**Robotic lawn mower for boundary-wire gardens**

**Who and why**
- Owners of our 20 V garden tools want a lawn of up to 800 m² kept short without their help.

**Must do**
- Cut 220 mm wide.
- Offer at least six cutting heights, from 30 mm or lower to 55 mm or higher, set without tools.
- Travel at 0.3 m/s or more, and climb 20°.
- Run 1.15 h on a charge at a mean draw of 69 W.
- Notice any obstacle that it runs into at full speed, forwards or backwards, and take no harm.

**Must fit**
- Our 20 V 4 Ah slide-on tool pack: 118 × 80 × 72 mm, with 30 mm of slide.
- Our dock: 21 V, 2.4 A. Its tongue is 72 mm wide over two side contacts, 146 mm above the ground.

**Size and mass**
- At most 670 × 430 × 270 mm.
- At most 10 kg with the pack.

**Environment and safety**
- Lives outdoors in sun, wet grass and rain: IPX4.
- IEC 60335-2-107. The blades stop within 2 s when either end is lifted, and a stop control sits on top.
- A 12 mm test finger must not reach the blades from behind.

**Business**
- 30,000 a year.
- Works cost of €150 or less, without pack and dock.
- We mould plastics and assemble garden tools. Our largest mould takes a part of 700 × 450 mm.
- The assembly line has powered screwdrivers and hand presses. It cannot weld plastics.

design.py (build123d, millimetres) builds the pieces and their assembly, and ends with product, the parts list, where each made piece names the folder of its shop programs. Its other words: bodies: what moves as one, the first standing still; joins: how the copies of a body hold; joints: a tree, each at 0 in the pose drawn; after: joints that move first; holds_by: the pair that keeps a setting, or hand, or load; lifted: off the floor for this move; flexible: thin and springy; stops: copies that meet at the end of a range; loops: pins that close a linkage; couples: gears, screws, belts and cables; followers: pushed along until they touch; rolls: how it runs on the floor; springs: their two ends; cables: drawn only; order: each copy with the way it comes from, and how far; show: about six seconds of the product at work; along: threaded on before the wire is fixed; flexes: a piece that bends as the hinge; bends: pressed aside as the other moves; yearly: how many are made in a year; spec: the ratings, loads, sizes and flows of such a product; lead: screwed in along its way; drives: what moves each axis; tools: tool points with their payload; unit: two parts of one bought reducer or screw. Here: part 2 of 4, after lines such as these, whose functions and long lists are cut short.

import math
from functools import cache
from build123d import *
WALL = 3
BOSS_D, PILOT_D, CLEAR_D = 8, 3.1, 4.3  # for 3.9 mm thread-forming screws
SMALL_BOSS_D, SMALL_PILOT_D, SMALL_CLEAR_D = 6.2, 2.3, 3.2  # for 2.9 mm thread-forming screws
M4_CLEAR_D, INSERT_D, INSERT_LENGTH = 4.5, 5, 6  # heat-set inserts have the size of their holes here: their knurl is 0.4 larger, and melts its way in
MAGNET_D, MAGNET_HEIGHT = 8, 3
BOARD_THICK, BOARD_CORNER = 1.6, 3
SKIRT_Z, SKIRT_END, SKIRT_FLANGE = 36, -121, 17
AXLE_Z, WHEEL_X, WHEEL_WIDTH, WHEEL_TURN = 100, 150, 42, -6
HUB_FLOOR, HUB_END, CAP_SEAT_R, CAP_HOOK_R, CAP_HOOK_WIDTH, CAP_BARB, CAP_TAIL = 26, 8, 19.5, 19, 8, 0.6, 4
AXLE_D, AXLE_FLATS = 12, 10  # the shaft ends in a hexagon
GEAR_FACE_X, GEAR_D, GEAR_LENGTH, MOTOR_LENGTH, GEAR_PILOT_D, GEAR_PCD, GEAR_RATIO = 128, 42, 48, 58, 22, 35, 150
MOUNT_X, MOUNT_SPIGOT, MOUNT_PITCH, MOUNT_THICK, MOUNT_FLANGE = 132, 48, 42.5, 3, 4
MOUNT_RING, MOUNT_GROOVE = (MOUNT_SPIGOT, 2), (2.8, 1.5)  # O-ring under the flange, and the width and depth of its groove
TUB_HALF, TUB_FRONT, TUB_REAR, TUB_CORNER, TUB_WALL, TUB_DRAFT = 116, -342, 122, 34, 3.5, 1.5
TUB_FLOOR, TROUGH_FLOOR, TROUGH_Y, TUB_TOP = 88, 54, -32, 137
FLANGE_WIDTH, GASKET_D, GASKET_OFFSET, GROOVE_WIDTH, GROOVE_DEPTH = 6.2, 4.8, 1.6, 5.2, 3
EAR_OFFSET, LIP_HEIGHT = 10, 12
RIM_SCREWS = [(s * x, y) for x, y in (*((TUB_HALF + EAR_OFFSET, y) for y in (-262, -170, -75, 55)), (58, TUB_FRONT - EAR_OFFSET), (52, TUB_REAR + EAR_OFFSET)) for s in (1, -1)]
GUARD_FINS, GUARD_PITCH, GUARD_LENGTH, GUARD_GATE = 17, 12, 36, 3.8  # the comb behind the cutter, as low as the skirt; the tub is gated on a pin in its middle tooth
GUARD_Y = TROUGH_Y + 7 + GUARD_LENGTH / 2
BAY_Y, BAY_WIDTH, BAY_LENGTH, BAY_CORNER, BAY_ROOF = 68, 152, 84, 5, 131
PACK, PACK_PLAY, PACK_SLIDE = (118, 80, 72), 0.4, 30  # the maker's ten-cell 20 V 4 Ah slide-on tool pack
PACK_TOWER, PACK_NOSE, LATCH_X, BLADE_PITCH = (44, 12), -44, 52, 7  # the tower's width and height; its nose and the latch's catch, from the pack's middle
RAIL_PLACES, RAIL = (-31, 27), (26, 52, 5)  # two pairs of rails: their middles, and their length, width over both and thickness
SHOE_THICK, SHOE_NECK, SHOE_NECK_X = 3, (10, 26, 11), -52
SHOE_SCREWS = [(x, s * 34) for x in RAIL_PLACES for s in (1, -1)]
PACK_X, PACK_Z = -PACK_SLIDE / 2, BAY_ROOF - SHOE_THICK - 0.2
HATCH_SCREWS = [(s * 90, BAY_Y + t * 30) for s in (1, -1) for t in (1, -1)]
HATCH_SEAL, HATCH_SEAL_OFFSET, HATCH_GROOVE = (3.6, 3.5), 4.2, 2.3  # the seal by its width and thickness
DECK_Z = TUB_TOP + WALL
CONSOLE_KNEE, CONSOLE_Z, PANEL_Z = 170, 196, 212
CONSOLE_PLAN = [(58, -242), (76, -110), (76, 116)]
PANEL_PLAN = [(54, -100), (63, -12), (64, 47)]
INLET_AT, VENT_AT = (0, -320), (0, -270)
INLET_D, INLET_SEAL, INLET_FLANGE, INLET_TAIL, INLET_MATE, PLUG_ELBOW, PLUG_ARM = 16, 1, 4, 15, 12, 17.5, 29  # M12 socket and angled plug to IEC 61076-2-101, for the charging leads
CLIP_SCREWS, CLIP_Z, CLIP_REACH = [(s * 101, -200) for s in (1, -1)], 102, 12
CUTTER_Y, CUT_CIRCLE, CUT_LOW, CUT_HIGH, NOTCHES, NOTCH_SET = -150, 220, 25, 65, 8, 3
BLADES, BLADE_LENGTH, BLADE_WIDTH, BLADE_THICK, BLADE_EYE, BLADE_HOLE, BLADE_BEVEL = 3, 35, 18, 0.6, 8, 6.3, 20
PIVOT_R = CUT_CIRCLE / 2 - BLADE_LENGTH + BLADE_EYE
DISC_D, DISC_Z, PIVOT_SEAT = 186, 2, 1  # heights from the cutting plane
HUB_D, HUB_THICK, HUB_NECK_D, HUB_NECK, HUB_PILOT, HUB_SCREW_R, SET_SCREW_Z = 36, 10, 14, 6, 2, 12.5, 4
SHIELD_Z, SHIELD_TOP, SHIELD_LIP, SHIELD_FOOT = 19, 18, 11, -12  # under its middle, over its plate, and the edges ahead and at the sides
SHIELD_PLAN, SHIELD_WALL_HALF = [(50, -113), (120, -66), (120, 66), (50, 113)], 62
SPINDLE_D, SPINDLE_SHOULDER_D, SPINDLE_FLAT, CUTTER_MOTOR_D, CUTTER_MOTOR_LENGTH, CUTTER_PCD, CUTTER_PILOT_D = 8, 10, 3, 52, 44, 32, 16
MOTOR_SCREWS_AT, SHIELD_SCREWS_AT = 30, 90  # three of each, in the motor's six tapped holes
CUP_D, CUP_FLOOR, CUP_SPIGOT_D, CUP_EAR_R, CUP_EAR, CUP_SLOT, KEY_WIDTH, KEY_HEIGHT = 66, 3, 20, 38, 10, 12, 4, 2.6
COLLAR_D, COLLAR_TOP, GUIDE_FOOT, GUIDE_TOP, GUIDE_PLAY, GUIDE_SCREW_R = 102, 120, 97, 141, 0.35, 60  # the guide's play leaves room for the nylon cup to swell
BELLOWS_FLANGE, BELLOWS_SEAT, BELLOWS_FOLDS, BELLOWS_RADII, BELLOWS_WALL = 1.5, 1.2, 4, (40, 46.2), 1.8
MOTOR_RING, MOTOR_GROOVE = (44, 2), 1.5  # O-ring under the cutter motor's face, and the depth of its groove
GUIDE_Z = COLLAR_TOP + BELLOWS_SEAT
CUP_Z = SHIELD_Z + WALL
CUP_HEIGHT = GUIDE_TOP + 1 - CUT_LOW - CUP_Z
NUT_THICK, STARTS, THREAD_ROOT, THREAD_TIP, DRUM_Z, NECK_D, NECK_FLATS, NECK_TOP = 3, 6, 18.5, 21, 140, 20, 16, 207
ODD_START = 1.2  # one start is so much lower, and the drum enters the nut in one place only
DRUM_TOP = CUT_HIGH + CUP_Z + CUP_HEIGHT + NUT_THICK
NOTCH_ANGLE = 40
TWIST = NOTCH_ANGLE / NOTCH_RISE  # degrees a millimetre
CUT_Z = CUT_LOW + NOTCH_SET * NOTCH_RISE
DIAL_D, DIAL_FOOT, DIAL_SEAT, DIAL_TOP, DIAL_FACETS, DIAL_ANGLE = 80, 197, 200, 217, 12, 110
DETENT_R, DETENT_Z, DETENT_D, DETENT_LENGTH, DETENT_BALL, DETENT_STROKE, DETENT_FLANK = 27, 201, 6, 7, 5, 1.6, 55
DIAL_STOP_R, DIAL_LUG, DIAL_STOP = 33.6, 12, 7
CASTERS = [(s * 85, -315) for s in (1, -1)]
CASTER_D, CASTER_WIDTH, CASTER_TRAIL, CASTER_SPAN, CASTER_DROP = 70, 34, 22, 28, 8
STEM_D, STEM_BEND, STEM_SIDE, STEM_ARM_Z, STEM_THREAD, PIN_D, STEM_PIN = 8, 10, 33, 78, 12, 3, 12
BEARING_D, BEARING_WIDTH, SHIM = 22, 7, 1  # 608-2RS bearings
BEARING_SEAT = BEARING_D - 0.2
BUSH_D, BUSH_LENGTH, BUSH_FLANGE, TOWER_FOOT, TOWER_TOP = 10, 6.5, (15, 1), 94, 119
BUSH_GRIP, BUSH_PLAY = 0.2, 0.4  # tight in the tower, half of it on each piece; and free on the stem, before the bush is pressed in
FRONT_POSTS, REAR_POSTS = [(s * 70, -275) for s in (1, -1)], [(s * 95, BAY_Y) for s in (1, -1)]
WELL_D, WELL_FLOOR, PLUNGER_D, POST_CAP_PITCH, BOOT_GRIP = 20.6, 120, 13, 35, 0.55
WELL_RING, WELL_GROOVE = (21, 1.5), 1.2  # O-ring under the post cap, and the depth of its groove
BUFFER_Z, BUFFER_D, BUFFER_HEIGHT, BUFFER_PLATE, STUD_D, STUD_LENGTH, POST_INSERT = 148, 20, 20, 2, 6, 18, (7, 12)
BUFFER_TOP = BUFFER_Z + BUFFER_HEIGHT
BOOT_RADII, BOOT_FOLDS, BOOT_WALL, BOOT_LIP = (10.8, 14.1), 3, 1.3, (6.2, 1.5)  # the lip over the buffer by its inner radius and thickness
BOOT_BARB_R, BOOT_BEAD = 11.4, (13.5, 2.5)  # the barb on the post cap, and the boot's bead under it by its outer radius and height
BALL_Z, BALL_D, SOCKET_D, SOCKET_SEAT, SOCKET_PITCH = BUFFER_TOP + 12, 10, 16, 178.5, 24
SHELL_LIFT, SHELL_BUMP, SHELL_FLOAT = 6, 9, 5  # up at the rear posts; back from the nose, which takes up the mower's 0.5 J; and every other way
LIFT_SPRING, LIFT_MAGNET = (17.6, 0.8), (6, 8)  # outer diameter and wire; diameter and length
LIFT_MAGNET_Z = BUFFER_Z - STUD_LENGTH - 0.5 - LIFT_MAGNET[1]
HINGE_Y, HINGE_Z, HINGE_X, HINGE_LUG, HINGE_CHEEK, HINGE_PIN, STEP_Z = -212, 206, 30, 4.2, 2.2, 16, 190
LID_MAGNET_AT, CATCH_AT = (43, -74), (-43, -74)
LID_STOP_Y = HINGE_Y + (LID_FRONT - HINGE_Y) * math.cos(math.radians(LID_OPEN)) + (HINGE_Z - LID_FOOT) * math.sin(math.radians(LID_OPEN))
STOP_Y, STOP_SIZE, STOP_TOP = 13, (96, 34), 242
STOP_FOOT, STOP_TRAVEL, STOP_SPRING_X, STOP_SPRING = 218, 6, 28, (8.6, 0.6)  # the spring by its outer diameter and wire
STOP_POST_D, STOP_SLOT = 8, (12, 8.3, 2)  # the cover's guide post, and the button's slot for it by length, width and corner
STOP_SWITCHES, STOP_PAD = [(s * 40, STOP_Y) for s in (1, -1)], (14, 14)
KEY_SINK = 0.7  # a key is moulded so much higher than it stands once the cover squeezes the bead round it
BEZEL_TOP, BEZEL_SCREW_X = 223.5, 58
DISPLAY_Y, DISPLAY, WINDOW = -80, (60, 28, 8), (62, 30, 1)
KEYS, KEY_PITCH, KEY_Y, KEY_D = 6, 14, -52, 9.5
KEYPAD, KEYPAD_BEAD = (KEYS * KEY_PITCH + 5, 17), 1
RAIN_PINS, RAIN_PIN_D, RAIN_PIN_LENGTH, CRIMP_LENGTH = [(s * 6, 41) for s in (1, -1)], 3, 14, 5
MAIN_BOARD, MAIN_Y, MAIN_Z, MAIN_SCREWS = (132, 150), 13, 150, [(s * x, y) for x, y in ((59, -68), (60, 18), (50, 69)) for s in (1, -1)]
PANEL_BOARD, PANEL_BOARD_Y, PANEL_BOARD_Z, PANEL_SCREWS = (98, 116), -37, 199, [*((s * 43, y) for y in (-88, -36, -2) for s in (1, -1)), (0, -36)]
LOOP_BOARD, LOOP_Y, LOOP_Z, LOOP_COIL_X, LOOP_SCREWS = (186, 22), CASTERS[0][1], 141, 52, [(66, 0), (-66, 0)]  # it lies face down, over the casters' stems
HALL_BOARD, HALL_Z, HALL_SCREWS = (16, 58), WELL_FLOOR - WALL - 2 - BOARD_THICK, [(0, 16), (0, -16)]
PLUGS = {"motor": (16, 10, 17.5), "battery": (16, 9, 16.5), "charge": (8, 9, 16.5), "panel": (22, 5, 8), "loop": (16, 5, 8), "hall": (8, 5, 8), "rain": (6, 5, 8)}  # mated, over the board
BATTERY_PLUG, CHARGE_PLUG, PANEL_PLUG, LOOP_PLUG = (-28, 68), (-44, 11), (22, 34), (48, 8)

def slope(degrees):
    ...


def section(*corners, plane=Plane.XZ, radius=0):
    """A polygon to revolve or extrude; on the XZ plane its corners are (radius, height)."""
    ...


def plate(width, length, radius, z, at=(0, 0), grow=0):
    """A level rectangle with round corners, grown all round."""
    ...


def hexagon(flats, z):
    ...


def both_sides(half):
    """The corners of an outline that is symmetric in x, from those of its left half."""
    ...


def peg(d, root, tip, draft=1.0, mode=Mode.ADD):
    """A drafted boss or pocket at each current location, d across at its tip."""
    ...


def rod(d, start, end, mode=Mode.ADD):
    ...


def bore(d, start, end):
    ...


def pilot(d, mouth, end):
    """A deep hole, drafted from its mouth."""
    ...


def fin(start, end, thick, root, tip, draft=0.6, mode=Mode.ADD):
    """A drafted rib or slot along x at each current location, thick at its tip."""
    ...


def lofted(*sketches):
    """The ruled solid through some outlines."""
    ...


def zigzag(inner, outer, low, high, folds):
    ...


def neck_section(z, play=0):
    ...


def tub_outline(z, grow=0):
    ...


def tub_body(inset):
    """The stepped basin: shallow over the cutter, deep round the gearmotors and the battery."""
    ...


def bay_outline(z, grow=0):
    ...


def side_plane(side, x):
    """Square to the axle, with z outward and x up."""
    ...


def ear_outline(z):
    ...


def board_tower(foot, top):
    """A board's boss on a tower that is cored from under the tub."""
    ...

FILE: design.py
@cache
def make_tub():
    top, floor, low = TUB_TOP, TUB_FLOOR + TUB_WALL, TROUGH_FLOOR + TUB_WALL
    with BuildPart() as tub:
        add(tub_body(0))
        add(lofted(tub_outline(top - 7.5, -1), tub_outline(top - 5.4, FLANGE_WIDTH - 0.1), tub_outline(top, FLANGE_WIDTH)))
        extrude(ear_outline(top - TUB_WALL), amount=TUB_WALL)
        with Locations(*RIM_SCREWS):
            peg(BOSS_D, top - 1, top - 16)
        with Locations(Rot(0, 0, 90)), GridLocations(0, GUARD_PITCH, 1, GUARD_FINS):  # the comb, which no finger passes
            fin(GUARD_Y - GUARD_LENGTH / 2, GUARD_Y + GUARD_LENGTH / 2, 2, TROUGH_FLOOR + 1, SKIRT_Z)
        with Locations((0, GUARD_Y)):
            peg(GUARD_GATE, TROUGH_FLOOR + 1, SKIRT_Z, 0.6)
        for side in (1, -1):  # gearmotor seats
            with Locations(side_plane(side, 0)):
                peg(MOUNT_SPIGOT + 8.6, TUB_HALF - 3, MOUNT_X)
                with GridLocations(MOUNT_PITCH, MOUNT_PITCH, 2, 2):
                    peg(BOSS_D - 0.4, TUB_HALF - 3, MOUNT_X)
        add(tub_body(TUB_WALL), mode=Mode.SUBTRACT)
        for side in (1, -1):
            with Locations(side_plane(side, 0)):
                pilot(MOUNT_SPIGOT + 0.2, MOUNT_X, TUB_HALF - 6)
                peg(MOUNT_SPIGOT, MOUNT_X, MOUNT_X - 0.7, 30, Mode.SUBTRACT)
                with GridLocations(MOUNT_PITCH, MOUNT_PITCH, 2, 2):
                    pilot(PILOT_D, MOUNT_X, TUB_HALF)
        groove = [lofted(*(tub_outline(z, GASKET_OFFSET + s * GROOVE_WIDTH / 2) for z in (top - GROOVE_DEPTH, top))) for s in (1, -1)]
        add(groove[0] - groove[1], mode=Mode.SUBTRACT)
        with Locations(*RIM_SCREWS):
            pilot(PILOT_D, top, top - 13.5)

        # battery bay
        add(lofted(bay_outline(low - 1, WALL), bay_outline(BAY_ROOF + TUB_WALL, WALL)))
        add(lofted(bay_outline(TROUGH_FLOOR), bay_outline(BAY_ROOF)), mode=Mode.SUBTRACT)
        roof = BAY_ROOF + TUB_WALL
        with Locations((PACK_X, BAY_Y)):
            with Locations(*SHOE_SCREWS):
                peg(SMALL_BOSS_D, roof - 1, BAY_ROOF + 10)
                bore(SMALL_PILOT_D, BAY_ROOF, BAY_ROOF + 8)
        add(lofted(*(plate(*SHOE_NECK[:2], 1, z, (PACK_X + SHOE_NECK_X, BAY_Y), grow) for z, grow in ((BAY_ROOF, 0.4), (roof, 0.2)))), mode=Mode.SUBTRACT)
        with Locations(*HATCH_SCREWS):
            peg(INSERT_D + 5, low - 1, TROUGH_FLOOR + INSERT_LENGTH + 4.5)
            bore(INSERT_D, TROUGH_FLOOR, TROUGH_FLOOR + INSERT_LENGTH + 2)

        # floor ribs, cutter collar and caster towers
        with Locations(*[(0, y) for y in (-75, -225, -285)]):
            fin(-TUB_HALF + 3, TUB_HALF - 3, 1.8, floor - 1, floor + 6)
        with Locations(*[Location((x, 0, 0), (0, 0, 90)) for x in (78, -78)]):
            fin(-285, TROUGH_Y, 1.8, floor - 1, floor + 6)
        with Locations((0, CUTTER_Y)):
            peg(COLLAR_D + 5.6, floor - 1, COLLAR_TOP)
            with PolarLocations(0, 4, 45):
                fin(COLLAR_D / 2 + 1, GUIDE_SCREW_R - 2, 2, floor - 1, COLLAR_TOP - 1)
            with PolarLocations(GUIDE_SCREW_R, 4, 45):
                peg(BOSS_D, floor - 1, GUIDE_Z)
                pilot(PILOT_D, GUIDE_Z, floor + 1)
            peg(COLLAR_D, TUB_FLOOR, COLLAR_TOP, mode=Mode.SUBTRACT)
        with Locations(*CASTERS):  # the lower bush lies up in a hood, out of the spray
            hood, r = BUSH_FLANGE[0] / 2 + 1, (BUSH_D - BUSH_GRIP / 2) / 2
            peg(2 * hood + 5.6, floor - 1, TOWER_FOOT + WALL)
            peg(BUSH_D + 5.6, floor - 1, TOWER_TOP, 0.6)
            with PolarLocations(0, 4, 45):
                fin(BUSH_D / 2 + 2, BUSH_D / 2 + 11, 1.8, floor - 1, TOWER_TOP - 6)
            middle = (TOWER_FOOT + TOWER_TOP) / 2
            add(revolve(section((0, TUB_FLOOR), (hood + 0.2, TUB_FLOOR), (hood, TOWER_FOOT), (r + 0.4, TOWER_FOOT), (r, TOWER_FOOT + 0.5), (r, TOWER_FOOT + BUSH_LENGTH), (r - 0.2, middle),
                                (r, TOWER_TOP - BUSH_LENGTH), (r, TOWER_TOP - 0.5), (r + 0.4, TOWER_TOP), (0, TOWER_TOP)), Axis.Z, mode=Mode.PRIVATE), mode=Mode.SUBTRACT)
        with Locations(INLET_AT):
            peg(INLET_D + 0.2, TUB_FLOOR, floor, mode=Mode.SUBTRACT)

        # bosses of the boards and cable clips
        for x, y in MAIN_SCREWS:
            with Locations((x, MAIN_Y + y)):
                if y < 0:
                    board_tower(TUB_FLOOR, MAIN_Z)
                else:
                    peg(SMALL_BOSS_D, roof - 1, MAIN_Z)
                    pilot(SMALL_PILOT_D, MAIN_Z, roof)
        with Locations(*[(x, LOOP_Y + y) for x, y in LOOP_SCREWS]):
            board_tower(TUB_FLOOR, LOOP_Z)
        with Locations(*REAR_POSTS), Locations(*HALL_SCREWS):
            board_tower(TROUGH_FLOOR, HALL_Z)
        with Locations(*CLIP_SCREWS):
            peg(BOSS_D, floor - 1, CLIP_Z)
            pilot(PILOT_D, CLIP_Z, floor - 1)
    return tub.part


def console_outline(half, z, inset, radius, rear=0):
    corners = [(x - inset, y + inset if k == 0 else y - inset - rear if k == len(half) - 1 else y) for k, (x, y) in enumerate(half)]
    return section(*both_sides(corners), plane=Plane.XY.offset(z), radius=radius - inset)


def console_body(inset):
    lower = [(TUB_TOP, 0, 0), (CONSOLE_KNEE - inset / 3, 1.2, 0), (CONSOLE_Z - inset, 2.1, 22 - inset / 2)]
    upper = [(CONSOLE_Z - 2 * WALL, 0), (PANEL_Z - inset, 0.7)]
    step = section((-260, STEP_Z - inset), (LID_STOP_Y + inset + 0.05, STEP_Z - inset), (LID_STOP_Y + inset + 0.35, CONSOLE_Z + 4), (-260, CONSOLE_Z + 4), plane=Plane.YZ)  # the open lid's front edge stops on its riser
    step = extrude(step, amount=100, both=True, mode=Mode.PRIVATE)
    return [lofted(*(console_outline(CONSOLE_PLAN, z, inset + lean, 18, rear) for z, lean, rear in lower)) - step, lofted(*(console_outline(PANEL_PLAN, z, inset + lean, 10) for z, lean in upper))]


def hinge_lug():
    """It reaches forward from the console, over the step that the lid's front edge swings through."""
    heel, toe, r = LID_STOP_Y + 0.6, HINGE_Y + 20, 4
    with BuildPart() as lug:
        with BuildSketch(Plane.YZ):
            Polygon((HINGE_Y - 2.4, HINGE_Z - 3.1), (heel, CONSOLE_Z), (heel, CONSOLE_Z - 1), (toe, CONSOLE_Z - 1), (toe, CONSOLE_Z + 0.6), (HINGE_Y + 2.1, HINGE_Z + 3.3), align=None)
            with Locations((HINGE_Y, HINGE_Z)):
                Circle(r)
                Circle(PIN_D / 2, mode=Mode.SUBTRACT)
        extrude(amount=HINGE_LUG / 2, both=True)
        add(lofted(*(plate(HINGE_LUG - taper, 60, 1, z, (0, HINGE_Y)) for z, taper in ((CONSOLE_Z - 1, 0), (HINGE_Z + r + 1, 0.35)))), mode=Mode.INTERSECT)
    return lug.part


def stud_hole(end):
    """For the insert, and for the buffer's stud beyond it."""
    pilot(POST_INSERT[0], BUFFER_Z, BUFFER_Z - POST_INSERT[1] - 1)
    peg(STUD_D + 0.2, BUFFER_Z, end, 0.6, Mode.SUBTRACT)


@cache
def make_cover():
    under, panel = CONSOLE_Z - WALL, PANEL_Z - WALL
    with BuildPart() as cover:
        extrude(tub_outline(TUB_TOP, FLANGE_WIDTH), amount=WALL)
        extrude(ear_outline(TUB_TOP), amount=WALL)
        lip = [lofted(*(tub_outline(z, grow) for z, grow in rows)) for rows in (((TUB_TOP - LIP_HEIGHT, -4), (TUB_TOP, -3.5)), ((TUB_TOP - LIP_HEIGHT, -5.4), (TUB_TOP, -5.6)))]
        add(lip[0] - lip[1])  # pilot into the tub, which keeps the rim flat on the gasket between the screws
        add(console_body(0))
        add(console_body(WALL), mode=Mode.SUBTRACT)
        with Locations(*[Location((s * 97, 0, 0), (0, 0, 90)) for s in (1, -1)]):
            fin(-245, 30, 1.5, TUB_TOP + 1, TUB_TOP - 7)
        with Locations(*RIM_SCREWS):
            bore(CLEAR_D, TUB_TOP, DECK_Z)

        # blister over the loop board, bosses of the front posts, wells of the rear ones, and vent
        roof = LOOP_Z + BOARD_THICK + 4
        blister = lambda top, grow: lofted(*(plate(*LOOP_BOARD, BOARD_CORNER, z, (0, LOOP_Y), grow + lean) for z, lean in ((TUB_TOP, 0.6), (top, 0))))
        add(blister(roof + WALL, 1.5 + WALL))
        add(blister(roof, 1.5), mode=Mode.SUBTRACT)
        with Locations(*FRONT_POSTS):
            peg(2 * POST_INSERT[0] - 1, TUB_TOP + 1, BUFFER_Z)
            peg(2 * POST_INSERT[0] - 2, TUB_TOP + 1, BUFFER_Z - STUD_LENGTH - 3.5)
            with PolarLocations(0, 4):
                fin(POST_INSERT[0] - 2, 22, 1.5, TUB_TOP + 1, TUB_TOP - 7)
            stud_hole(BUFFER_Z - STUD_LENGTH - 1)
        with Locations(*REAR_POSTS):
            peg(WELL_D + 4.4, TUB_TOP + 1, WELL_FLOOR - WALL)
            peg(WELL_D, DECK_Z, WELL_FLOOR, mode=Mode.SUBTRACT)
            bore(WELL_RING[0] + 2 * WELL_RING[1] + 0.6, DECK_Z - WELL_GROOVE, DECK_Z)
            with Locations((0, POST_CAP_PITCH / 2), (0, -POST_CAP_PITCH / 2)):
                peg(SMALL_BOSS_D, TUB_TOP + 1, DECK_Z - 10.5)
                bore(SMALL_PILOT_D, DECK_Z - 8.5, DECK_Z)
        with Locations(VENT_AT):
            bore(4, TUB_TOP, DECK_Z)

        # bearing of the height drum, detent, scale and stop
        with Locations((0, CUTTER_Y)):
            peg(NECK_D + 6.4, under + 1, DRUM_TOP + WALL + 0.3)
            peg(NECK_D + 6.6, under + 1, DIAL_SEAT)
            peg(NECK_D + 0.3, DRUM_TOP, DIAL_SEAT, 0.6, Mode.SUBTRACT)
            peg(NECK_D, DRUM_TOP + WALL, DRUM_TOP + WALL + 2, 45, Mode.SUBTRACT)
            bore(NECK_D + 3.2, DIAL_SEAT - 2.6, DIAL_SEAT)
            with Locations((0, DETENT_R)):
                peg(DETENT_D + 4, under + 1, DETENT_Z - 0.5)
                peg(DETENT_D + 4, under + 1, DETENT_Z - DETENT_LENGTH - 2)
                bore(DETENT_D + 0.15, DETENT_Z - DETENT_LENGTH, DETENT_Z)
            lowest = DIAL_ANGLE + NOTCH_SET * NOTCH_ANGLE
            with PolarLocations(0, NOTCHES, lowest, -NOTCHES * NOTCH_ANGLE):
                fin(DIAL_D / 2 + 2.5, DIAL_D / 2 + 7.5, 1.2, CONSOLE_Z + 1, CONSOLE_Z - 0.4, 5, Mode.SUBTRACT)
            for angle, way in ((lowest, 1), (lowest - (NOTCHES - 1) * NOTCH_ANGLE, -1)):
                with Locations(Rot(0, 0, angle) * Pos(DIAL_STOP_R, way * (DIAL_LUG / 2 + 0.2)) * Rot(0, 0, way * 90)):
                    fin(0, DIAL_STOP, 2.2, CONSOLE_Z - 1, DIAL_FOOT + 3)

        # the lid's hinge and catch
        with Locations(*[(s * HINGE_X, 0) for s in (1, -1)]):
            add(hinge_lug())
        with Locations(CATCH_AT):
            peg(MAGNET_D + 3.6, panel + 1, panel - 2)
            bore(MAGNET_D + 0.15, PANEL_Z - MAGNET_HEIGHT, PANEL_Z)

        # display, keys, stop button and rain pins
        with Locations(*PANEL_SCREWS):
            peg(SMALL_BOSS_D - 0.4, panel + 1, PANEL_BOARD_Z + BOARD_THICK)
            bore(SMALL_PILOT_D, PANEL_BOARD_Z, panel)
        extrude(plate(*WINDOW[:2], 3, PANEL_Z - WINDOW[2], (0, DISPLAY_Y), 0.15), amount=WINDOW[2], mode=Mode.SUBTRACT)
        extrude(plate(*WINDOW[:2], 5, panel, (0, DISPLAY_Y), -3), amount=WALL, mode=Mode.SUBTRACT)
        with Locations((0, KEY_Y)), GridLocations(KEY_PITCH, 0, KEYS, 1):
            bore(KEY_D + 0.6, panel, PANEL_Z)
        with Locations(*STOP_SWITCHES):
            bore(KEY_D + 0.6, panel, PANEL_Z)
        for size, at in ((KEYPAD, (0, KEY_Y)), *((STOP_PAD, p) for p in STOP_SWITCHES)):  # frames that back the pads' beads
            frame = lambda z, grow: plate(*size, 3, z, at, grow)
            add(lofted(frame(panel, 1.7), frame(panel - 4, 1.6)) - lofted(frame(panel, 0.05), frame(panel - 4, 0.15)))
        with Locations((STOP_SPRING_X, STOP_Y), (-STOP_SPRING_X, STOP_Y)):
            peg(6.4, PANEL_Z - 1, PANEL_Z + 12)
            peg(2.8, panel, PANEL_Z + 10, mode=Mode.SUBTRACT)
        with Locations((0, STOP_Y)):
            post = STOP_TOP - WALL - STOP_TRAVEL - 0.5
            peg(STOP_POST_D, PANEL_Z - 1, post, 0.6)
            peg(STOP_POST_D - 4, panel, post - 2, 0.6, Mode.SUBTRACT)
        with Locations((BEZEL_SCREW_X, STOP_Y), (-BEZEL_SCREW_X, STOP_Y)):
            peg(SMALL_BOSS_D, panel + 1, PANEL_Z - 10)
            bore(SMALL_PILOT_D, PANEL_Z - 8, PANEL_Z)
        with Locations(*RAIN_PINS):
            peg(SMALL_BOSS_D + 0.4, panel + 1, PANEL_Z - 8)
            bore(RAIN_PIN_D + 0.15, PANEL_Z - 8, PANEL_Z)
    return cover.part


def cord_ring(outline, d):
    """A round cord along a closed outline."""
    path = outline.faces()[0].outer_wire()
    start = path.edges().filter_by(GeomType.LINE)[0]
    with BuildPart() as ring:
        with BuildSketch(Plane(origin=start @ 0.5, z_dir=start % 0.5)):
            Circle(d / 2)
        sweep(path=path)
    return ring.part


@cache
def make_gasket():
    """Closed-cell EPDM sponge, as moulded: the cover squeezes it by a third."""
    return cord_ring(tub_outline(0, GASKET_OFFSET), GASKET_D)


def hatch_outline(z, grow):
    return plate(BAY_WIDTH, BAY_LENGTH, BAY_CORNER, z, (0, BAY_Y), grow)


@cache
def make_hatch_seal():
    """Closed-cell EPDM sponge, as cut: the hatch squeezes it by a third."""
    width, thickness = HATCH_SEAL
    with BuildPart() as seal:
        extrude(hatch_outline(0, HATCH_SEAL_OFFSET + width / 2) - hatch_outline(0, HATCH_SEAL_OFFSET - width / 2), amount=thickness)
    return seal.part


@cache
def make_hatch():
    top = TROUGH_FLOOR
    floor = top - HATCH_GROOVE
    with BuildPart() as hatch:
        with BuildSketch(Plane.XY.offset(floor - WALL)):
            with Locations((0, BAY_Y)):
                RectangleRounded(2 * HATCH_SCREWS[0][0] + 14, BAY_LENGTH + 17, 10)
        extrude(amount=WALL)
        for outer, inner in ((HATCH_SEAL_OFFSET + 3.8, HATCH_SEAL_OFFSET + 2), (HATCH_SEAL_OFFSET - 2, HATCH_SEAL_OFFSET - 3.8)):
            extrude(hatch_outline(floor, outer) - hatch_outline(floor, inner), amount=HATCH_GROOVE)
        with Locations((0, BAY_Y + 22), (0, BAY_Y - 22)):  # ribs that hold the pack up
            fin(-BAY_WIDTH / 2 + 1, BAY_WIDTH / 2 - 1, 1.6, floor - 1, PACK_Z - PACK_PLAY - PACK[2])
        with Locations((0, BAY_Y + 8), (0, BAY_Y - 8)):  # ribs behind the pack: the hatch shuts only when that is home
            fin(PACK_X + PACK[0] / 2 + 1, BAY_WIDTH / 2 - 6, 1.6, floor - 1, PACK_Z - PACK[2] + 6)
        with Locations(*HATCH_SCREWS):
            rod(8.5, floor, top)
            bore(M4_CLEAR_D, floor - WALL, top)
    return hatch.part


@cache
def make_motor_mount():
    """z points outward from the gearbox's face."""
    flange = MOUNT_X - GEAR_FACE_X
    spigot, seal = MOUNT_SPIGOT / 2, GEAR_PILOT_D / 2
    with BuildPart() as mount:
        extrude(plate(MOUNT_PITCH + 14, MOUNT_PITCH + 14, 7, flange), amount=MOUNT_FLANGE)
        width, depth = MOUNT_GROOVE
        peg(MOUNT_SPIGOT + 2 * width, flange, flange + depth, 3, Mode.SUBTRACT)
        revolve(section((0, 0), (spigot - 0.6, 0), (spigot - 0.05, 0.8), (spigot, flange + depth), (0, flange + depth)), Axis.Z)  # pilot in the tub's seat, and the groove's inner wall
        peg(2 * spigot - 5, flange + MOUNT_FLANGE, MOUNT_THICK, mode=Mode.SUBTRACT)
        peg(2 * seal + 4.6, 1, 10)
        revolve(section((0, 0), (seal + 0.4, 0), (seal + 0.12, 0.4), (seal + 0.12, 2), (seal - 0.1, 2.2), (seal - 0.1, 9.4), (seal + 0.3, 10), (0, 10)), Axis.Z, mode=Mode.SUBTRACT)
        with PolarLocations(GEAR_PCD / 2, 4, 45):
            bore(M4_CLEAR_D, 0, MOUNT_THICK)
        with GridLocations(MOUNT_PITCH, MOUNT_PITCH, 2, 2):
            bore(CLEAR_D, flange, flange + MOUNT_FLANGE)
    return mount.part




def guide_outline(z, grow):
    """The cup's section with its two keys, grown all round."""
    with BuildSketch(Plane.XY.offset(z)) as sketch:
        Circle(CUP_D / 2 + grow)
        RectangleRounded(CUP_D + 2 * (KEY_HEIGHT + grow), KEY_WIDTH + 2 * grow, grow)
    return sketch.sketch


def guide_lands():
    """The four sectors in which the bore is closest at its top; between them it is closest at its foot."""
    with BuildPart() as lands:
        with PolarLocations(0, 2, 45, 180):
            fin(-CUP_D, CUP_D, 24, GUIDE_FOOT, GUIDE_TOP - 1, 3)
    return lands.part


@cache
def make_guide():
    close, wide = GUIDE_PLAY, GUIDE_PLAY + 0.42
    with BuildPart() as lower_bore:
        loft([guide_outline(GUIDE_FOOT, close), guide_outline(GUIDE_TOP, wide)], ruled=True)
        add(guide_lands(), mode=Mode.SUBTRACT)
    with BuildPart() as upper_bore:
        peg(CUP_D + 2 * close, GUIDE_FOOT, GUIDE_TOP - 1, 0.56)
        add(guide_lands(), mode=Mode.INTERSECT)
    with BuildPart() as guide:
        peg(2 * GUIDE_SCREW_R + 11, GUIDE_Z, GUIDE_Z + WALL)
        for end, wall in ((GUIDE_FOOT, 2.8), (GUIDE_TOP, 2.9)):
            peg(CUP_D + 2 * wall, GUIDE_Z + 1, end)
            fin(-CUP_D / 2 - KEY_HEIGHT - wall, CUP_D / 2 + KEY_HEIGHT + wall, KEY_WIDTH + 2 * wall, GUIDE_Z + 1, end, 1)
        with PolarLocations(0, 8, 22.5):
            add(extrude(section((CUP_D / 2 + 1, GUIDE_Z + 1), (GUIDE_SCREW_R, GUIDE_Z + 1), (GUIDE_SCREW_R, GUIDE_Z + 3.5), (CUP_D / 2 + 1, GUIDE_TOP - 6)), amount=1, both=True, mode=Mode.PRIVATE)
                & lofted(plate(200, 2, 0.1, GUIDE_Z), plate(200, 1.4, 0.1, GUIDE_TOP)))
        add([lower_bore.part, upper_bore.part], mode=Mode.SUBTRACT)
        peg(CUP_D + 2 * close, GUIDE_TOP, GUIDE_TOP - 1, 40, Mode.SUBTRACT)
        with PolarLocations(0, 3, 0, 270):  # notches for the cup's ears and the motor's leads
            fin(CUP_D / 2 - 3, CUP_EAR_R + 4, CUP_SLOT, GUIDE_TOP, GUIDE_TOP - CUP_EAR, 2, Mode.SUBTRACT)
        with PolarLocations(GUIDE_SCREW_R, 4, 45):
            bore(CLEAR_D, GUIDE_Z, GUIDE_Z + WALL)
    return guide.part


@cache
def make_cup():
    top, r = CUP_HEIGHT, CUP_D / 2
    with BuildPart() as cup:
        revolve(section((0, 0), (r - 5.1, 0), (r - 5, BELLOWS_SEAT), (r - 0.6, BELLOWS_SEAT), (r, BELLOWS_SEAT + 0.6), (r, top), (0, top)), Axis.Z)
        key = section((r - 1, -KEY_WIDTH / 2), (r + KEY_HEIGHT, 0.2 - KEY_WIDTH / 2), (r + KEY_HEIGHT, KEY_WIDTH / 2 - 0.2), (r - 1, KEY_WIDTH / 2), plane=Plane.XY.offset(18))
        key = extrude(key, amount=top - 18, mode=Mode.PRIVATE)
        ear = extrude(section((r - 2, -3.4), (CUP_EAR_R, -SMALL_BOSS_D / 2), (CUP_EAR_R, SMALL_BOSS_D / 2), (r - 2, 3.4), plane=Plane.XY.offset(top - 3)), amount=3, mode=Mode.PRIVATE)
        with PolarLocations(0, 2):
            add([key, ear])
        with PolarLocations(CUP_EAR_R, 2):
            rod(SMALL_BOSS_D, top - CUP_EAR, top)
            bore(SMALL_PILOT_D, top - 8, top)
        peg(CUP_D - 6, top, CUP_FLOOR, 0.55, Mode.SUBTRACT)
        with Locations(Rot(0, 0, 90)):  # the way out for the motor's leads
            fin(r - 5, r + 2, CUP_SLOT, top, top - 14, 2, Mode.SUBTRACT)
        groove, low = MOTOR_RING[0] / 2, CUP_FLOOR - MOTOR_GROOVE
        revolve(section((groove - 0.3, CUP_FLOOR), (groove - 0.2, low), (groove + 2.4, low), (groove + 2.5, CUP_FLOOR)), Axis.Z, mode=Mode.SUBTRACT)
        peg(CUP_SPIGOT_D - 0.1, 0, -2.5)  # centres the shield
        bore(CUTTER_PILOT_D + 0.1, 0, CUP_FLOOR)
        peg(CUTTER_PILOT_D + 0.1, -2.5, 0, 3, Mode.SUBTRACT)
        with PolarLocations(CUTTER_PCD / 2, 6, MOTOR_SCREWS_AT):
            bore(M4_CLEAR_D, 0, CUP_FLOOR)
    return cup.part


def thread(root, tip, at_root, at_tip, start, length, phase):
    """A right-handed six-start thread with 30 degree flanks; its ribs are at_root and at_tip degrees wide."""
    point = lambda r, a: (r * math.cos(math.radians(a)), r * math.sin(math.radians(a)), start)
    edges = []
    for k in range(STARTS):
        middle, crest = phase + 360 * k / STARTS, tip - ODD_START * (k == 0)
        at_crest = at_root + (at_tip - at_root) * (crest - root) / (tip - root)
        stops = [(root, middle - at_root / 2), (crest, middle - at_crest / 2), (crest, middle + at_crest / 2), (root, middle + at_root / 2), (root, middle - at_root / 2 + 360 / STARTS)]
        edges += [Edge.make_three_point_arc(point(*a), point((a[0] + b[0]) / 2, (a[1] + b[1]) / 2), point(*b)) for a, b in zip(stops, stops[1:])]
    return Solid.extrude_linear_with_rotation(Face(Wire(edges)), (0, 0, start), (0, 0, length), TWIST * length)


NUT_PHASE = DIAL_ANGLE + TWIST * (CUT_Z + CUP_Z + CUP_HEIGHT - DRUM_Z)


@cache
def make_nut():
    with BuildPart() as nut:
        with BuildSketch():
            Circle(CUP_D / 2)
            SlotCenterToCenter(2 * CUP_EAR_R, 9)
        extrude(amount=NUT_THICK)
        spigot = section((CUP_D / 2 - 4.2, 0), (CUP_D / 2 - 4.1, -2.5), (CUP_D / 2 - 2.8, -2.5), (CUP_D / 2 - 2.3, 0), plane=Plane.XZ.rotated((0, 0, 110)))
        revolve(spigot, Axis.Z, 320)
        add(thread(THREAD_ROOT + 0.3, THREAD_TIP + 0.3, 43.5, 23.5, -1, NUT_THICK + 2, NUT_PHASE - TWIST), mode=Mode.SUBTRACT)
        with PolarLocations(CUP_EAR_R, 2):
            bore(SMALL_CLEAR_D, 0, NUT_THICK)
    return nut.part


@cache
def make_drum():
    """It is screwed home in the nut, and the carrier is propped at its top setting until the dial is on: the neck then stands where the cover meets it."""
    shoulder = DRUM_TOP + WALL
    with BuildPart() as drum:
        add(thread(THREAD_ROOT, THREAD_TIP, 42, 22, DRUM_Z, DRUM_TOP - DRUM_Z + 1, 0))
        rod(2 * THREAD_TIP + 5, DRUM_TOP, shoulder)
        peg(NECK_D, shoulder, DIAL_SEAT, 0.6)
        loft([neck_section(DIAL_SEAT), neck_section(NECK_TOP - 1, -0.07), neck_section(NECK_TOP, -0.7)], ruled=True)
        peg(2 * THREAD_ROOT - 4.4, DRUM_Z, DRUM_TOP, 0.6, Mode.SUBTRACT)
        peg(NECK_D - 5, DRUM_TOP, DIAL_SEAT - WALL, mode=Mode.SUBTRACT)
        with Locations((-1, 0)):
            peg(NECK_D - 7.4, DIAL_SEAT - WALL, NECK_TOP - WALL, mode=Mode.SUBTRACT)
        peg(BOSS_D - 1, NECK_TOP - 1, NECK_TOP - 14)
        pilot(PILOT_D, NECK_TOP, NECK_TOP - 12)
    return drum.part


@cache
def make_bellows():
    """The shield clamps its lower flange to the cup, the guide its upper one to the tub's collar."""
    foot, r = CUT_Z + CUP_Z, CUP_D / 2
    folds, collar, seat = zigzag(*BELLOWS_RADII, foot + 8, COLLAR_TOP - 7, BELLOWS_FOLDS), COLLAR_D / 2, COLLAR_TOP
    with BuildPart() as bellows:
        revolve(section((r - 4.2, foot), (r - 4.2, foot + BELLOWS_FLANGE), (r, foot + BELLOWS_FLANGE), (r, foot + 3), *folds, (collar - 3.2, seat - 1), (collar - 3.2, seat + BELLOWS_FLANGE),
                        (collar + 3, seat + BELLOWS_FLANGE), (collar + 3, seat), (collar - 1.4, seat), (collar - 1.4, seat - 1), *((x + BELLOWS_WALL, z) for x, z in reversed(folds)), (r + 2, foot + 2.8), (r + 2, foot)), Axis.Z)
    return bellows.part


def shield_mouth():
    """Ahead and behind, the shield is open to the grass over the whole swath; its side walls end in ramps."""
    half, reach = SHIELD_WALL_HALF, SHIELD_PLAN[-1][1] + 40
    side_view = section((reach, SHIELD_FOOT - 9), (reach, SHIELD_LIP), (half, SHIELD_LIP), (half - 10, SHIELD_FOOT), (10 - half, SHIELD_FOOT), (-half, SHIELD_LIP), (-reach, SHIELD_LIP), (-reach, SHIELD_FOOT - 9), plane=Plane.YZ)
    return extrude(side_view, amount=200, both=True, mode=Mode.PRIVATE)


@cache
def make_shield():
    """Heights from the cutting plane. Its raised middle rises to just under the tub's collar, and its plate stays 5 mm under the tub."""
    z, under = SHIELD_Z, SHIELD_TOP - WALL
    outline = section(*both_sides(SHIELD_PLAN), plane=Plane.XY.offset(SHIELD_FOOT), radius=12)
    inside = offset(outline, -WALL)
    with BuildPart() as shield:
        extrude(outline, amount=SHIELD_TOP - SHIELD_FOOT, taper=1)
        peg(CUP_D + 6, SHIELD_TOP, z + WALL, 60)
        extrude(inside, amount=under - SHIELD_FOOT, taper=1, mode=Mode.SUBTRACT)
        peg(CUP_D + 4, under, z, 60, Mode.SUBTRACT)
        add(shield_mouth(), mode=Mode.SUBTRACT)
        revolve(section((21.8, z), (22, z - 6), (23.6, z - 6), (23.8, z)), Axis.Z)  # labyrinth with the disc
        with PolarLocations(0, 8, 22.5):
            fin(CUP_D / 2 + 7, PIVOT_R - 8, 1.6, under + 2, under - 2.5)
        bore(CUP_SPIGOT_D + 0.2, z, z + WALL)
        with PolarLocations(CUTTER_PCD / 2, 3, SHIELD_SCREWS_AT):
            bore(M4_CLEAR_D, z, z + WALL)
        with PolarLocations(CUTTER_PCD / 2, 3, MOTOR_SCREWS_AT):
            bore(8.6, z, z + WALL)
    return shield.part

@cache
def make_disc():
    """Heights from the cutting plane."""
    z, r = DISC_Z, DISC_D / 2
    with BuildPart() as disc:
        revolve(section((HUB_NECK_D / 2 + 0.05, z), (r - 3, z), (r - 0.1, z + 2.8), (r, z + 8), (r - 2, z + 8), (r - 2.4, z + 3.8), (r - 3.8, z + WALL), (28.2, z + WALL), (28, z + 13), (26.4, z + 13), (26.2, z + WALL), (HUB_NECK_D / 2 + 0.05, z + WALL)), Axis.Z)
        with PolarLocations(0, 2 * BLADES):
            fin(27.6, r - 1.6, 1.6, z + 1, z + 7)
        with PolarLocations(PIVOT_R, BLADES):
            peg(INSERT_D + 5, z + 1, PIVOT_SEAT + INSERT_LENGTH + 3.6)
            peg(INSERT_D + 5, z + 1, PIVOT_SEAT, 5)
            bore(INSERT_D, PIVOT_SEAT, PIVOT_SEAT + INSERT_LENGTH + 1.5)
        with PolarLocations(HUB_SCREW_R, BLADES, 180 / BLADES):
            bore(M4_CLEAR_D, z, z + WALL)
    return disc.part


@cache
def make_disc_hub():
    """The disc lies against z = 0; the set screw comes from +x."""
    r, neck, hole, top = HUB_D / 2, HUB_NECK_D / 2, SPINDLE_D / 2, HUB_THICK + HUB_NECK
    with BuildPart() as hub:
        revolve(section((hole, -HUB_PILOT), (neck - 0.5, -HUB_PILOT), (neck, 0.5 - HUB_PILOT), (neck, 0), (r - 0.5, 0), (r, 0.5), (r, HUB_THICK - 0.5), (r - 0.5, HUB_THICK), (neck, HUB_THICK), (neck, top - 0.5),
                        (neck - 0.5, top), (hole + 0.4, top), (hole, top - 0.4)), Axis.Z)
        with PolarLocations(HUB_SCREW_R, BLADES, 180 / BLADES):
            bore(4, 0, HUB_THICK)
        with Locations(Plane.YZ.shift_origin((0, 0, SET_SCREW_Z))):
            bore(4, 0, r)
    return hub.part


@cache
def make_blade():
    """Double-edged, with its eye at the origin."""
    half, bevel = BLADE_WIDTH / 2, BLADE_THICK / slope(BLADE_BEVEL)
    with BuildPart() as blade:
        extrude(plate(BLADE_LENGTH, BLADE_WIDTH, 1, 0, (BLADE_LENGTH / 2 - BLADE_EYE, 0)), amount=BLADE_THICK)
        extrude(section((-half, 0), (half, 0), (half - bevel, BLADE_THICK), (bevel - half, BLADE_THICK), plane=Plane.YZ), amount=BLADE_LENGTH, both=True, mode=Mode.INTERSECT)
        bore(BLADE_HOLE, 0, BLADE_THICK)
    return blade.part



DROP_PIN_Z = TOWER_TOP + BUSH_FLANGE[1] + CASTER_DROP + PIN_D / 2
STEM_TOP, STEM_END = DROP_PIN_Z + 4, -CASTER_SPAN / 2 - SHIM - 10.5


@cache
def make_stem():
    """It swivels and slides in two bushes. Off the ground it drops, and takes the magnet on its top away from the loop board."""
    axle = CASTER_D / 2
    with BuildPart() as stem:
        with BuildLine() as path:
            FilletPolyline((0, 0, STEM_TOP), (0, 0, STEM_ARM_Z), (STEM_SIDE, CASTER_TRAIL, STEM_ARM_Z), (STEM_SIDE, CASTER_TRAIL, axle), (STEM_END, CASTER_TRAIL, axle), radius=STEM_BEND)
        with BuildSketch(Plane.XY.offset(STEM_TOP)):
            Circle(STEM_D / 2)
        sweep(path=path.line)
        chamfer([e for e in stem.edges().filter_by(GeomType.CIRCLE) if e.arc_center.Z > STEM_TOP - 0.1 or e.arc_center.X < STEM_END + 0.1], 0.5)
        with Locations(*stem_pins()):
            bore(PIN_D, -STEM_D, STEM_D)
    return stem.part


def stem_pins():
    """The cross pins that carry the nose, that stop the inner wheel bearing, and that end the drop."""
    across = lambda z: Location(Plane(origin=(0, 0, z), z_dir=(STEM_SIDE, CASTER_TRAIL, 0)))
    return [across(TOWER_FOOT - BUSH_FLANGE[1] - SHIM - PIN_D / 2), Pos(CASTER_SPAN / 2 + PIN_D / 2, CASTER_TRAIL, CASTER_D / 2), across(DROP_PIN_Z)]


@cache
def make_bush():
    """Its flange's seat is z = 0. Pressed into its tower, it still lets the stem drop by its own weight."""
    r, outer, (flange, thick) = (STEM_D + BUSH_PLAY) / 2, (BUSH_D + BUSH_GRIP / 2) / 2, BUSH_FLANGE
    with BuildPart() as bush:
        revolve(section((r, -BUSH_LENGTH), (outer - 0.35, -BUSH_LENGTH), (outer, 0.8 - BUSH_LENGTH), (outer, 0), (flange / 2, 0), (flange / 2, thick), (r + 0.3, thick), (r, thick - 0.3)), Axis.Z)
    return bush.part


@cache
def make_caster_wheel():
    r, half, hub, seat = CASTER_D / 2, CASTER_WIDTH / 2, CASTER_SPAN / 2, BEARING_SEAT / 2
    with BuildPart() as wheel:
        with BuildSketch(Plane.XZ):
            with BuildLine():
                ThreePointArc((r - 2.2, half), (r, 0), (r - 2.2, -half))
                for s in (1, -1):
                    Polyline((r - 2.2, s * half), (r - 3.7, s * half), (r - 4, s * 1.3), (seat + 2.7, s * 1.3), (seat + 2.4, s * hub), (seat + 0.4, s * hub), (seat, s * (hub - 0.5)),
                             (seat, s * (hub - BEARING_WIDTH)), (seat - 1, s * (hub - BEARING_WIDTH)), (seat - 1.15, 0))
            make_face()
        revolve(axis=Axis.Z)
        with PolarLocations(0, 6):
            for s in (1, -1):
                fin(seat + 1.5, r - 3, 1.5, 0, s * (hub - 3))
    return wheel.part


@cache
def make_plunger():
    """It lifts with the shell, and takes its magnet away from the Hall switch under the well. The buffer's stud shuts the magnet in."""
    foot = WELL_FLOOR
    with BuildPart() as plunger:
        peg(WELL_D - 0.5, foot, foot + WALL)
        peg(PLUNGER_D - 0.2, foot + 1, BUFFER_Z, 0.6)
        with PolarLocations(0, 6):  # ribs that stop on the cap
            fin(PLUNGER_D / 2 - 1, LIFT_SPRING[0] / 2 - 1.2, 1.8, foot + 1, DECK_Z - SHELL_LIFT)
        stud_hole(LIFT_MAGNET_Z)
    return plunger.part


@cache
def make_post_cap():
    z, r = DECK_Z, BUFFER_D / 2
    with BuildPart() as cap:
        with BuildSketch(Plane.XY.offset(z)):
            Circle(WELL_D / 2 + 3)
            SlotCenterToCenter(POST_CAP_PITCH, 9, rotation=90)
        extrude(amount=WALL)
        peg(BUFFER_D - 0.1, z + 1, BUFFER_Z - 1, 0.6)
        barb, top = z + WALL + BOOT_BEAD[1] + 0.1, BUFFER_Z - 1
        revolve(section((0, barb), (BOOT_BARB_R, barb), (BOOT_BARB_R, top - 0.7), (r + 0.5, top), (0, top)), Axis.Z)
        revolve(section((r - 1, z), (r - 0.9, z - 2), (r - 0.1, z - 2), (r + 0.4, z)), Axis.Z)  # pilot into the well
        peg(PLUNGER_D + 0.3, z, BUFFER_Z - 1, 0.6, Mode.SUBTRACT)
        with Locations((0, POST_CAP_PITCH / 2), (0, -POST_CAP_PITCH / 2)):
            bore(SMALL_CLEAR_D, z, z + WALL)
    return cap.part


@cache
def make_post_boot():
    """Its bead snaps under the cap's barb and its lip lies on the buffer, so both ends stay put when the plunger lifts."""
    low, high, r = DECK_Z + WALL, BUFFER_TOP, BUFFER_D / 2
    (bead_r, bead), (lip_r, lip), grip, groove = BOOT_BEAD, BOOT_LIP, r - BOOT_GRIP, BOOT_BARB_R + 0.1
    folds = zigzag(*BOOT_RADII, low + 5, high - 3, BOOT_FOLDS)
    with BuildPart() as boot:
        revolve(section((grip, low), (grip, low + bead), (groove, low + bead), (groove, low + 4), *folds, (grip, high - BUFFER_PLATE), (grip, high), (lip_r, high), (lip_r, high + lip),
                        (r + BOOT_WALL, high + lip), (r + BOOT_WALL, high), *((x + BOOT_WALL, z) for x, z in reversed(folds)), (bead_r, low + 4), (bead_r, low)), Axis.Z)
    return boot.part


@cache
def make_socket():
    """Screwed under the shell; the ball snaps in from below."""
    seat, r = SOCKET_SEAT, SOCKET_D / 2
    with BuildPart() as socket:
        with BuildSketch(Plane.XY.offset(seat - WALL)):
            Circle(r + 2)
            SlotCenterToCenter(SOCKET_PITCH, 8)
        extrude(amount=WALL)
        revolve(section((0, seat), (r - 0.05, seat), (r - 0.15, BALL_Z + 3), (r - 4, BALL_Z + 7), (0, BALL_Z + 7)), Axis.Z)
        with Locations((0, 0, BALL_Z)):
            Sphere(BALL_D / 2, mode=Mode.SUBTRACT)
        peg(BALL_D - 1.2, seat - WALL, BALL_Z - 2.4, 35, Mode.SUBTRACT)
        with GridLocations(SOCKET_PITCH, 0, 2, 1):
            bore(SMALL_CLEAR_D, seat - WALL, seat)
    return socket.part




def key_mat(size, keys):
    board, top = PANEL_BOARD_Z + BOARD_THICK, PANEL_Z - WALL
    with BuildPart() as mat:
        extrude(plate(*size, 3, board), amount=top - board + KEYPAD_BEAD)
        extrude(plate(*size, 3, top, grow=-1.2), amount=KEYPAD_BEAD, mode=Mode.SUBTRACT)  # leaves the bead that seals on the cover
        extrude(plate(*size, 3, board, grow=-2), amount=top - board - 1, mode=Mode.SUBTRACT)
        with GridLocations(KEY_PITCH, 0, keys, 1):
            peg(KEY_D - 0.4, top, PANEL_Z + 2 + KEY_SINK, 2)
            peg(3.5, top - 1, board + 5.2 + KEY_SINK, 3)  # onto the 6 x 6 x 5 tactile switch
    return mat.part


@cache
def make_keypad():
    return key_mat(KEYPAD, KEYS)


@cache
def make_stop_pad():
    """It seals a stop switch, and takes up the button's overtravel."""
    return key_mat(STOP_PAD, 1)


@cache
def make_window():
    with BuildPart() as window:
        extrude(plate(*WINDOW[:2], 3, 0), amount=WINDOW[2])
    return window.part


def rain_pin_profile():
    r = RAIN_PIN_D / 2
    return [(0, -RAIN_PIN_LENGTH), (r - 0.3, -RAIN_PIN_LENGTH), (r, 0.5 - RAIN_PIN_LENGTH), (r, 0), (2.5, 0), (2.5, 1.2), (1.9, 1.8), (0, 1.8)]


@cache
def make_rain_pin():
    with BuildPart() as pin:
        revolve(section(*rain_pin_profile()), Axis.Z)
    return pin.part


def board(size, screws):
    with BuildPart() as bare:
        extrude(plate(*size, BOARD_CORNER, 0), amount=BOARD_THICK)
        with Locations(*screws):
            bore(SMALL_CLEAR_D, 0, BOARD_THICK)
    return bare.part


def make_main_board():
    with BuildPart() as main:
        add(board(MAIN_BOARD, MAIN_SCREWS))
        for at, pins in ((BATTERY_PLUG, 4), (CHARGE_PLUG, 2)):  # JST VH headers
            with Locations(at), GridLocations(3.96, 0, pins, 1):
                bore(1.7, 0, BOARD_THICK)
    return main.part


def make_panel_board():
    return board(PANEL_BOARD, [(x, y - PANEL_BOARD_Y) for x, y in PANEL_SCREWS])


def make_loop_board():
    return board(LOOP_BOARD, LOOP_SCREWS)


def make_hall_board():
    return board(HALL_BOARD, HALL_SCREWS)


def coil(outer, wire, length):
    with BuildPart() as spring:
        rod(outer, 0, length)
        bore(outer - 2 * wire, 0, length)
    return spring.part


def make_lift_spring():
    return coil(*LIFT_SPRING, DECK_Z - WELL_FLOOR - 3)


def make_stop_spring():
    return coil(*STOP_SPRING, STOP_TOP - WALL - PANEL_Z)


# Bought units and standard parts


@cache
def make_gearbox():
    with BuildPart() as case:
        rod(GEAR_D, -GEAR_LENGTH, 0)
        chamfer(case.edges().filter_by(GeomType.CIRCLE), 0.5)
        rod(GEAR_PILOT_D, 0, 2)
        bore(AXLE_D + 0.1, -14, 2)
        bore(34, 3 - GEAR_LENGTH, -14)
        bore(5.1, -GEAR_LENGTH, -14)
        with PolarLocations(GEAR_PCD / 2, 4, 45):
            bore(4, -9, 0)
    return case.part


AXLE_END = WHEEL_X + HUB_FLOOR - GEAR_FACE_X - 0.3


@cache
def make_gear_output():
    shoulder = WHEEL_X + HUB_END - GEAR_FACE_X
    with BuildPart() as shaft:
        rod(33, 3.1 - GEAR_LENGTH, -14.1)  # planet carriers
        rod(AXLE_D, -15, shoulder)
        extrude(hexagon(AXLE_FLATS, shoulder), amount=AXLE_END - shoulder)
        chamfer(shaft.edges().group_by(Axis.Z)[-1], 0.8)
        bore(5, AXLE_END - 13, AXLE_END)
        bore(5.2, -GEAR_LENGTH, 12 - GEAR_LENGTH)
    return shaft.part


@cache
def make_wheel_stator():
    front, back = -GEAR_LENGTH, -GEAR_LENGTH - MOTOR_LENGTH
    with BuildPart() as can:
        rod(GEAR_D, back, front)
        chamfer(can.edges().filter_by(GeomType.CIRCLE), 1)
        bore(21, back + 12, front - 8)
        bore(5.1, back + 4, front)
    return can.part


@cache
def make_wheel_rotor():
    front, back = -GEAR_LENGTH, -GEAR_LENGTH - MOTOR_LENGTH
    with BuildPart() as rotor:
        rod(5, back + 5, front + 11)
        rod(20, back + 12.1, front - 8.1)
    return rotor.part


@cache
def make_cutter_stator():
    with BuildPart() as can:
        rod(CUTTER_MOTOR_D, 0, CUTTER_MOTOR_LENGTH)
        chamfer(can.edges().filter_by(GeomType.CIRCLE), 1)
        rod(CUTTER_PILOT_D, -2, 0)
        bore(27, 9, CUTTER_MOTOR_LENGTH - 9)
        bore(SPINDLE_SHOULDER_D + 0.1, -2, CUTTER_MOTOR_LENGTH - 2)
        with PolarLocations(CUTTER_PCD / 2, 6, MOTOR_SCREWS_AT):
            bore(4, 0, 8)
    return can.part


@cache
def make_cutter_rotor():
    """The hub stops on the shaft's shoulder, and its set screw stands at the lower end of the flat."""
    hub = DISC_Z + WALL - CUP_Z - CUP_FLOOR
    with BuildPart() as rotor:
        rod(SPINDLE_D, hub - 1, 0)
        chamfer(rotor.edges().group_by(Axis.Z)[0], 0.5)
        rod(SPINDLE_SHOULDER_D, hub + HUB_THICK + HUB_NECK, CUTTER_MOTOR_LENGTH - 3)
        rod(26, 9.1, CUTTER_MOTOR_LENGTH - 9.1)
        with Locations((SPINDLE_FLAT, 0, hub + SET_SCREW_Z - 2.1)):
            Box(2, SPINDLE_D, 7, align=(Align.MIN, Align.CENTER, Align.MIN), mode=Mode.SUBTRACT)
    return rotor.part


def block(xs, width, zs, mode=Mode.ADD):
    """A box between two x and two z, centred in y on each current location."""
    with Locations((sum(xs) / 2, 0, sum(zs) / 2)):
        Box(xs[1] - xs[0], width, zs[1] - zs[0], mode=mode)


@cache
def make_pack():
    """The top of its tower lies on z = 0, and it slides home toward -x."""
    (length, width, height), (tower, rise) = PACK, PACK_TOWER
    with BuildPart() as pack:
        extrude(plate(length, width, 6, -height), amount=height - rise)
        chamfer(pack.edges().filter_by(Plane.XY), 2)
        block((PACK_NOSE, length / 2 - 3), tower, (-rise, 0))
        for x in RAIL_PLACES:
            block((x - RAIL[0] / 2, x + RAIL[0] / 2), RAIL[1], (-RAIL[2], 0))
        with GridLocations(0, BLADE_PITCH, 1, 4):
            block((PACK_NOSE, PACK_NOSE + 14), 0.8, (-10, -3), Mode.SUBTRACT)
        block((LATCH_X - 36, length / 2), 24, (-1.5, 0), Mode.SUBTRACT)
        block((LATCH_X - 28, length / 2), 24.6, (-5, 0), Mode.SUBTRACT)
    return pack.part


@cache
def make_pack_latch():
    """Its tail is pressed down by a finger at the pack's end."""
    end = PACK[0] / 2
    with BuildPart() as latch:
        extrude(section((LATCH_X - 36, -1.5), (end - 1.5, -1.5), (end - 1.5, -8), (end, -8), (end, 0), (LATCH_X, 0), (LATCH_X, 2), (LATCH_X - 1, 2), (LATCH_X - 5, 0), (LATCH_X - 36, 0)), amount=12, both=True)
    return latch.part


@cache
def make_terminal():
    """The pack's shoe, in the pack's coordinates: the rails hang on its hooks, and its neck takes the leads through the bay's roof."""
    (length, width, _), half, top = PACK, RAIL[1] / 2 + 0.3, BAY_ROOF - PACK_Z
    with BuildPart() as shoe:
        extrude(plate(length - 2, width, 4, top - SHOE_THICK), amount=SHOE_THICK)
        for x in RAIL_PLACES:
            xs = (x - RAIL[0] / 2, x + RAIL[0] / 2)
            block(xs, 2 * half + 6, (-RAIL[2] - 3, 1))
            block(xs, 2 * half, (-RAIL[2], top - SHOE_THICK), Mode.SUBTRACT)
            block(xs, PACK_TOWER[0] + 0.6, (-RAIL[2] - 3, 0), Mode.SUBTRACT)
        block((1 - length / 2, PACK_NOSE), 30, (-11, 1))
        with GridLocations(0, BLADE_PITCH, 1, 4):
            block((PACK_NOSE, PACK_NOSE + 12), 0.8, (-9.5, -3.5))
        extrude(plate(*SHOE_NECK[:2], 1, top, (SHOE_NECK_X, 0)), amount=SHOE_NECK[2])
        block((LATCH_X - 6, LATCH_X + 0.1), 25, (0, top), Mode.SUBTRACT)
        with Locations(*SHOE_SCREWS):
            bore(SMALL_CLEAR_D, 0, top)
    return shoe.part


@cache
def make_display():
    with BuildPart() as display:
        extrude(plate(*DISPLAY[:2], 1, 0), amount=DISPLAY[2])
        extrude(plate(*DISPLAY[:2], 3.5, DISPLAY[2] - 0.4, grow=-3), amount=0.4, mode=Mode.SUBTRACT)
    return display.part


@cache
def make_plug(kind):
    """A keyed header with its plug in it."""
    width, length, height = PLUGS[kind]
    with BuildPart() as plug:
        extrude(plate(width, length, 0.4, 0), amount=height - 2)
        extrude(plate(width - 1.2, length - 1.2, 0.4, height - 2), amount=2)
        with Locations((0, length / 2, height / 2)):
            Box(width / 3, 1, height - 4)
    return plug.part


@cache
def make_pan_screw(d, length):
    head, high = 1.9 * d, 0.83 * d
    with BuildPart() as screw:
        revolve(section((0, -length), (0.1 * d, -length), (d / 2, 0.8 * d - length), (d / 2, 0), (head / 2, 0), (head / 2, 0.58 * high), (0.33 * head, high), (0, high)), Axis.Z)
        with Locations((0, 0, high)), PolarLocations(0, 2, 0, 180):
            Box(0.55 * head, 0.2 * d, high, mode=Mode.SUBTRACT)
    return screw.part


@cache
def make_socket_screw(d, length, button=True):
    """ISO 7380, or ISO 4762."""
    head = ((0.95 * d, 0), (0.95 * d, 0.08 * d), (0.8 * d, 0.3 * d), (0.39 * d, 0.55 * d), (0, 0.55 * d)) if button else ((0.875 * d, 0), (0.875 * d, 0.9 * d), (0.79 * d, d), (0, d))
    with BuildPart() as screw:
        revolve(section((0, -length), (0.38 * d, -length), (d / 2, 0.12 * d - length), (d / 2, 0), *head), Axis.Z)
        with BuildSketch(Plane.XY.offset(0.2 * d)):
            RegularPolygon(0.31 * d, 6, major_radius=False)
        extrude(amount=d, mode=Mode.SUBTRACT)
    return screw.part


@cache
def make_set_screw():
    with BuildPart() as screw:
        revolve(section((0, -10), (1.55, -10), (2, -9.5), (2, 0), (0, 0)), Axis.Z)
        with BuildSketch():
            RegularPolygon(1, 6, major_radius=False)
        extrude(amount=-2.3, mode=Mode.SUBTRACT)
    return screw.part


@cache
def make_blade_screw():
    """The blade lies on its head, at z = 0."""
    with BuildPart() as screw:
        revolve(section((0, -2.5), (4, -2.5), (5, -1.5), (5, 0), (3, 0), (3, PIVOT_SEAT), (2, PIVOT_SEAT), (2, PIVOT_SEAT + INSERT_LENGTH - 0.5), (1.5, PIVOT_SEAT + INSERT_LENGTH), (0, PIVOT_SEAT + INSERT_LENGTH)), Axis.Z)
        with BuildSketch(Plane.XY.offset(-2.5)):
            RegularPolygon(1.5, 6, major_radius=False)
        extrude(amount=1.8, mode=Mode.SUBTRACT)
    return screw.part


@cache
def make_ring(outer, inner, start, end):
    """Washers, shims, inserts, bearing rings and magnets."""
    with BuildPart() as ring:
        rod(outer, start, end)
        if inner:
            bore(inner, start, end)
    return ring.part


@cache
def make_spring_pin(length, wall):
    """A slotted pin from z = 0 downward."""
    with BuildPart() as pin:
        rod(PIN_D, -length, 0)
        chamfer(pin.edges().filter_by(GeomType.CIRCLE), 0.6, wall / 2)
        bore(PIN_D - 2 * wall, -length, 0)
        with Locations((0, -PIN_D / 2, -length / 2)):
            Box(0.36, PIN_D, length, mode=Mode.SUBTRACT)
    return pin.part


@cache
def make_lock_nut():
    with BuildPart() as nut:
        extrude(hexagon(13, 0), amount=6.8)
        revolve(section((0, 0), (6.5, 0), (7.6, 0.8), (7.6, 6), (6.5, 6.8), (0, 6.8)), Axis.Z, mode=Mode.INTERSECT)
        revolve(section((0, 6.8), (6.1, 6.8), (6.1, 8.3), (5.2, 9.2), (0, 9.2)), Axis.Z)
        bore(STEM_D, 0, 9.2)
    return nut.part


@cache
def make_o_ring(inner, cord):
    with BuildPart() as ring:
        Torus((inner + cord) / 2, cord / 2)
    return ring.part


@cache
def make_shaft_seal():
    r, outer = AXLE_D / 2, GEAR_PILOT_D / 2
    with BuildPart() as seal:
        revolve(section((outer - 0.3, 0), (outer, 0.7), (outer, 6.3), (outer - 0.3, 7), (outer - 1.4, 7), (outer - 1.4, 2), (r + 2.1, 2), (r + 2.1, 6.6), (r + 1.6, 6.6), (r, 5), (r + 1.4, 2), (r, 0.7), (r, 0.3), (r + 1.5, 0)), Axis.Z)
    return seal.part


@cache
def make_detent_body():
    with BuildPart() as body:
        rod(DETENT_D, -DETENT_LENGTH, 0)
        bore(DETENT_BALL + 0.06, 0.5 - DETENT_LENGTH, -0.1)
        bore(DETENT_BALL - 0.2, -1, 0)
    return body.part


@cache
def make_detent_ball():
    with BuildPart() as ball:
        with Locations((0, 0, DETENT_STROKE - DETENT_BALL / 2)):
            Sphere(DETENT_BALL / 2 - 0.01)
    return ball.part
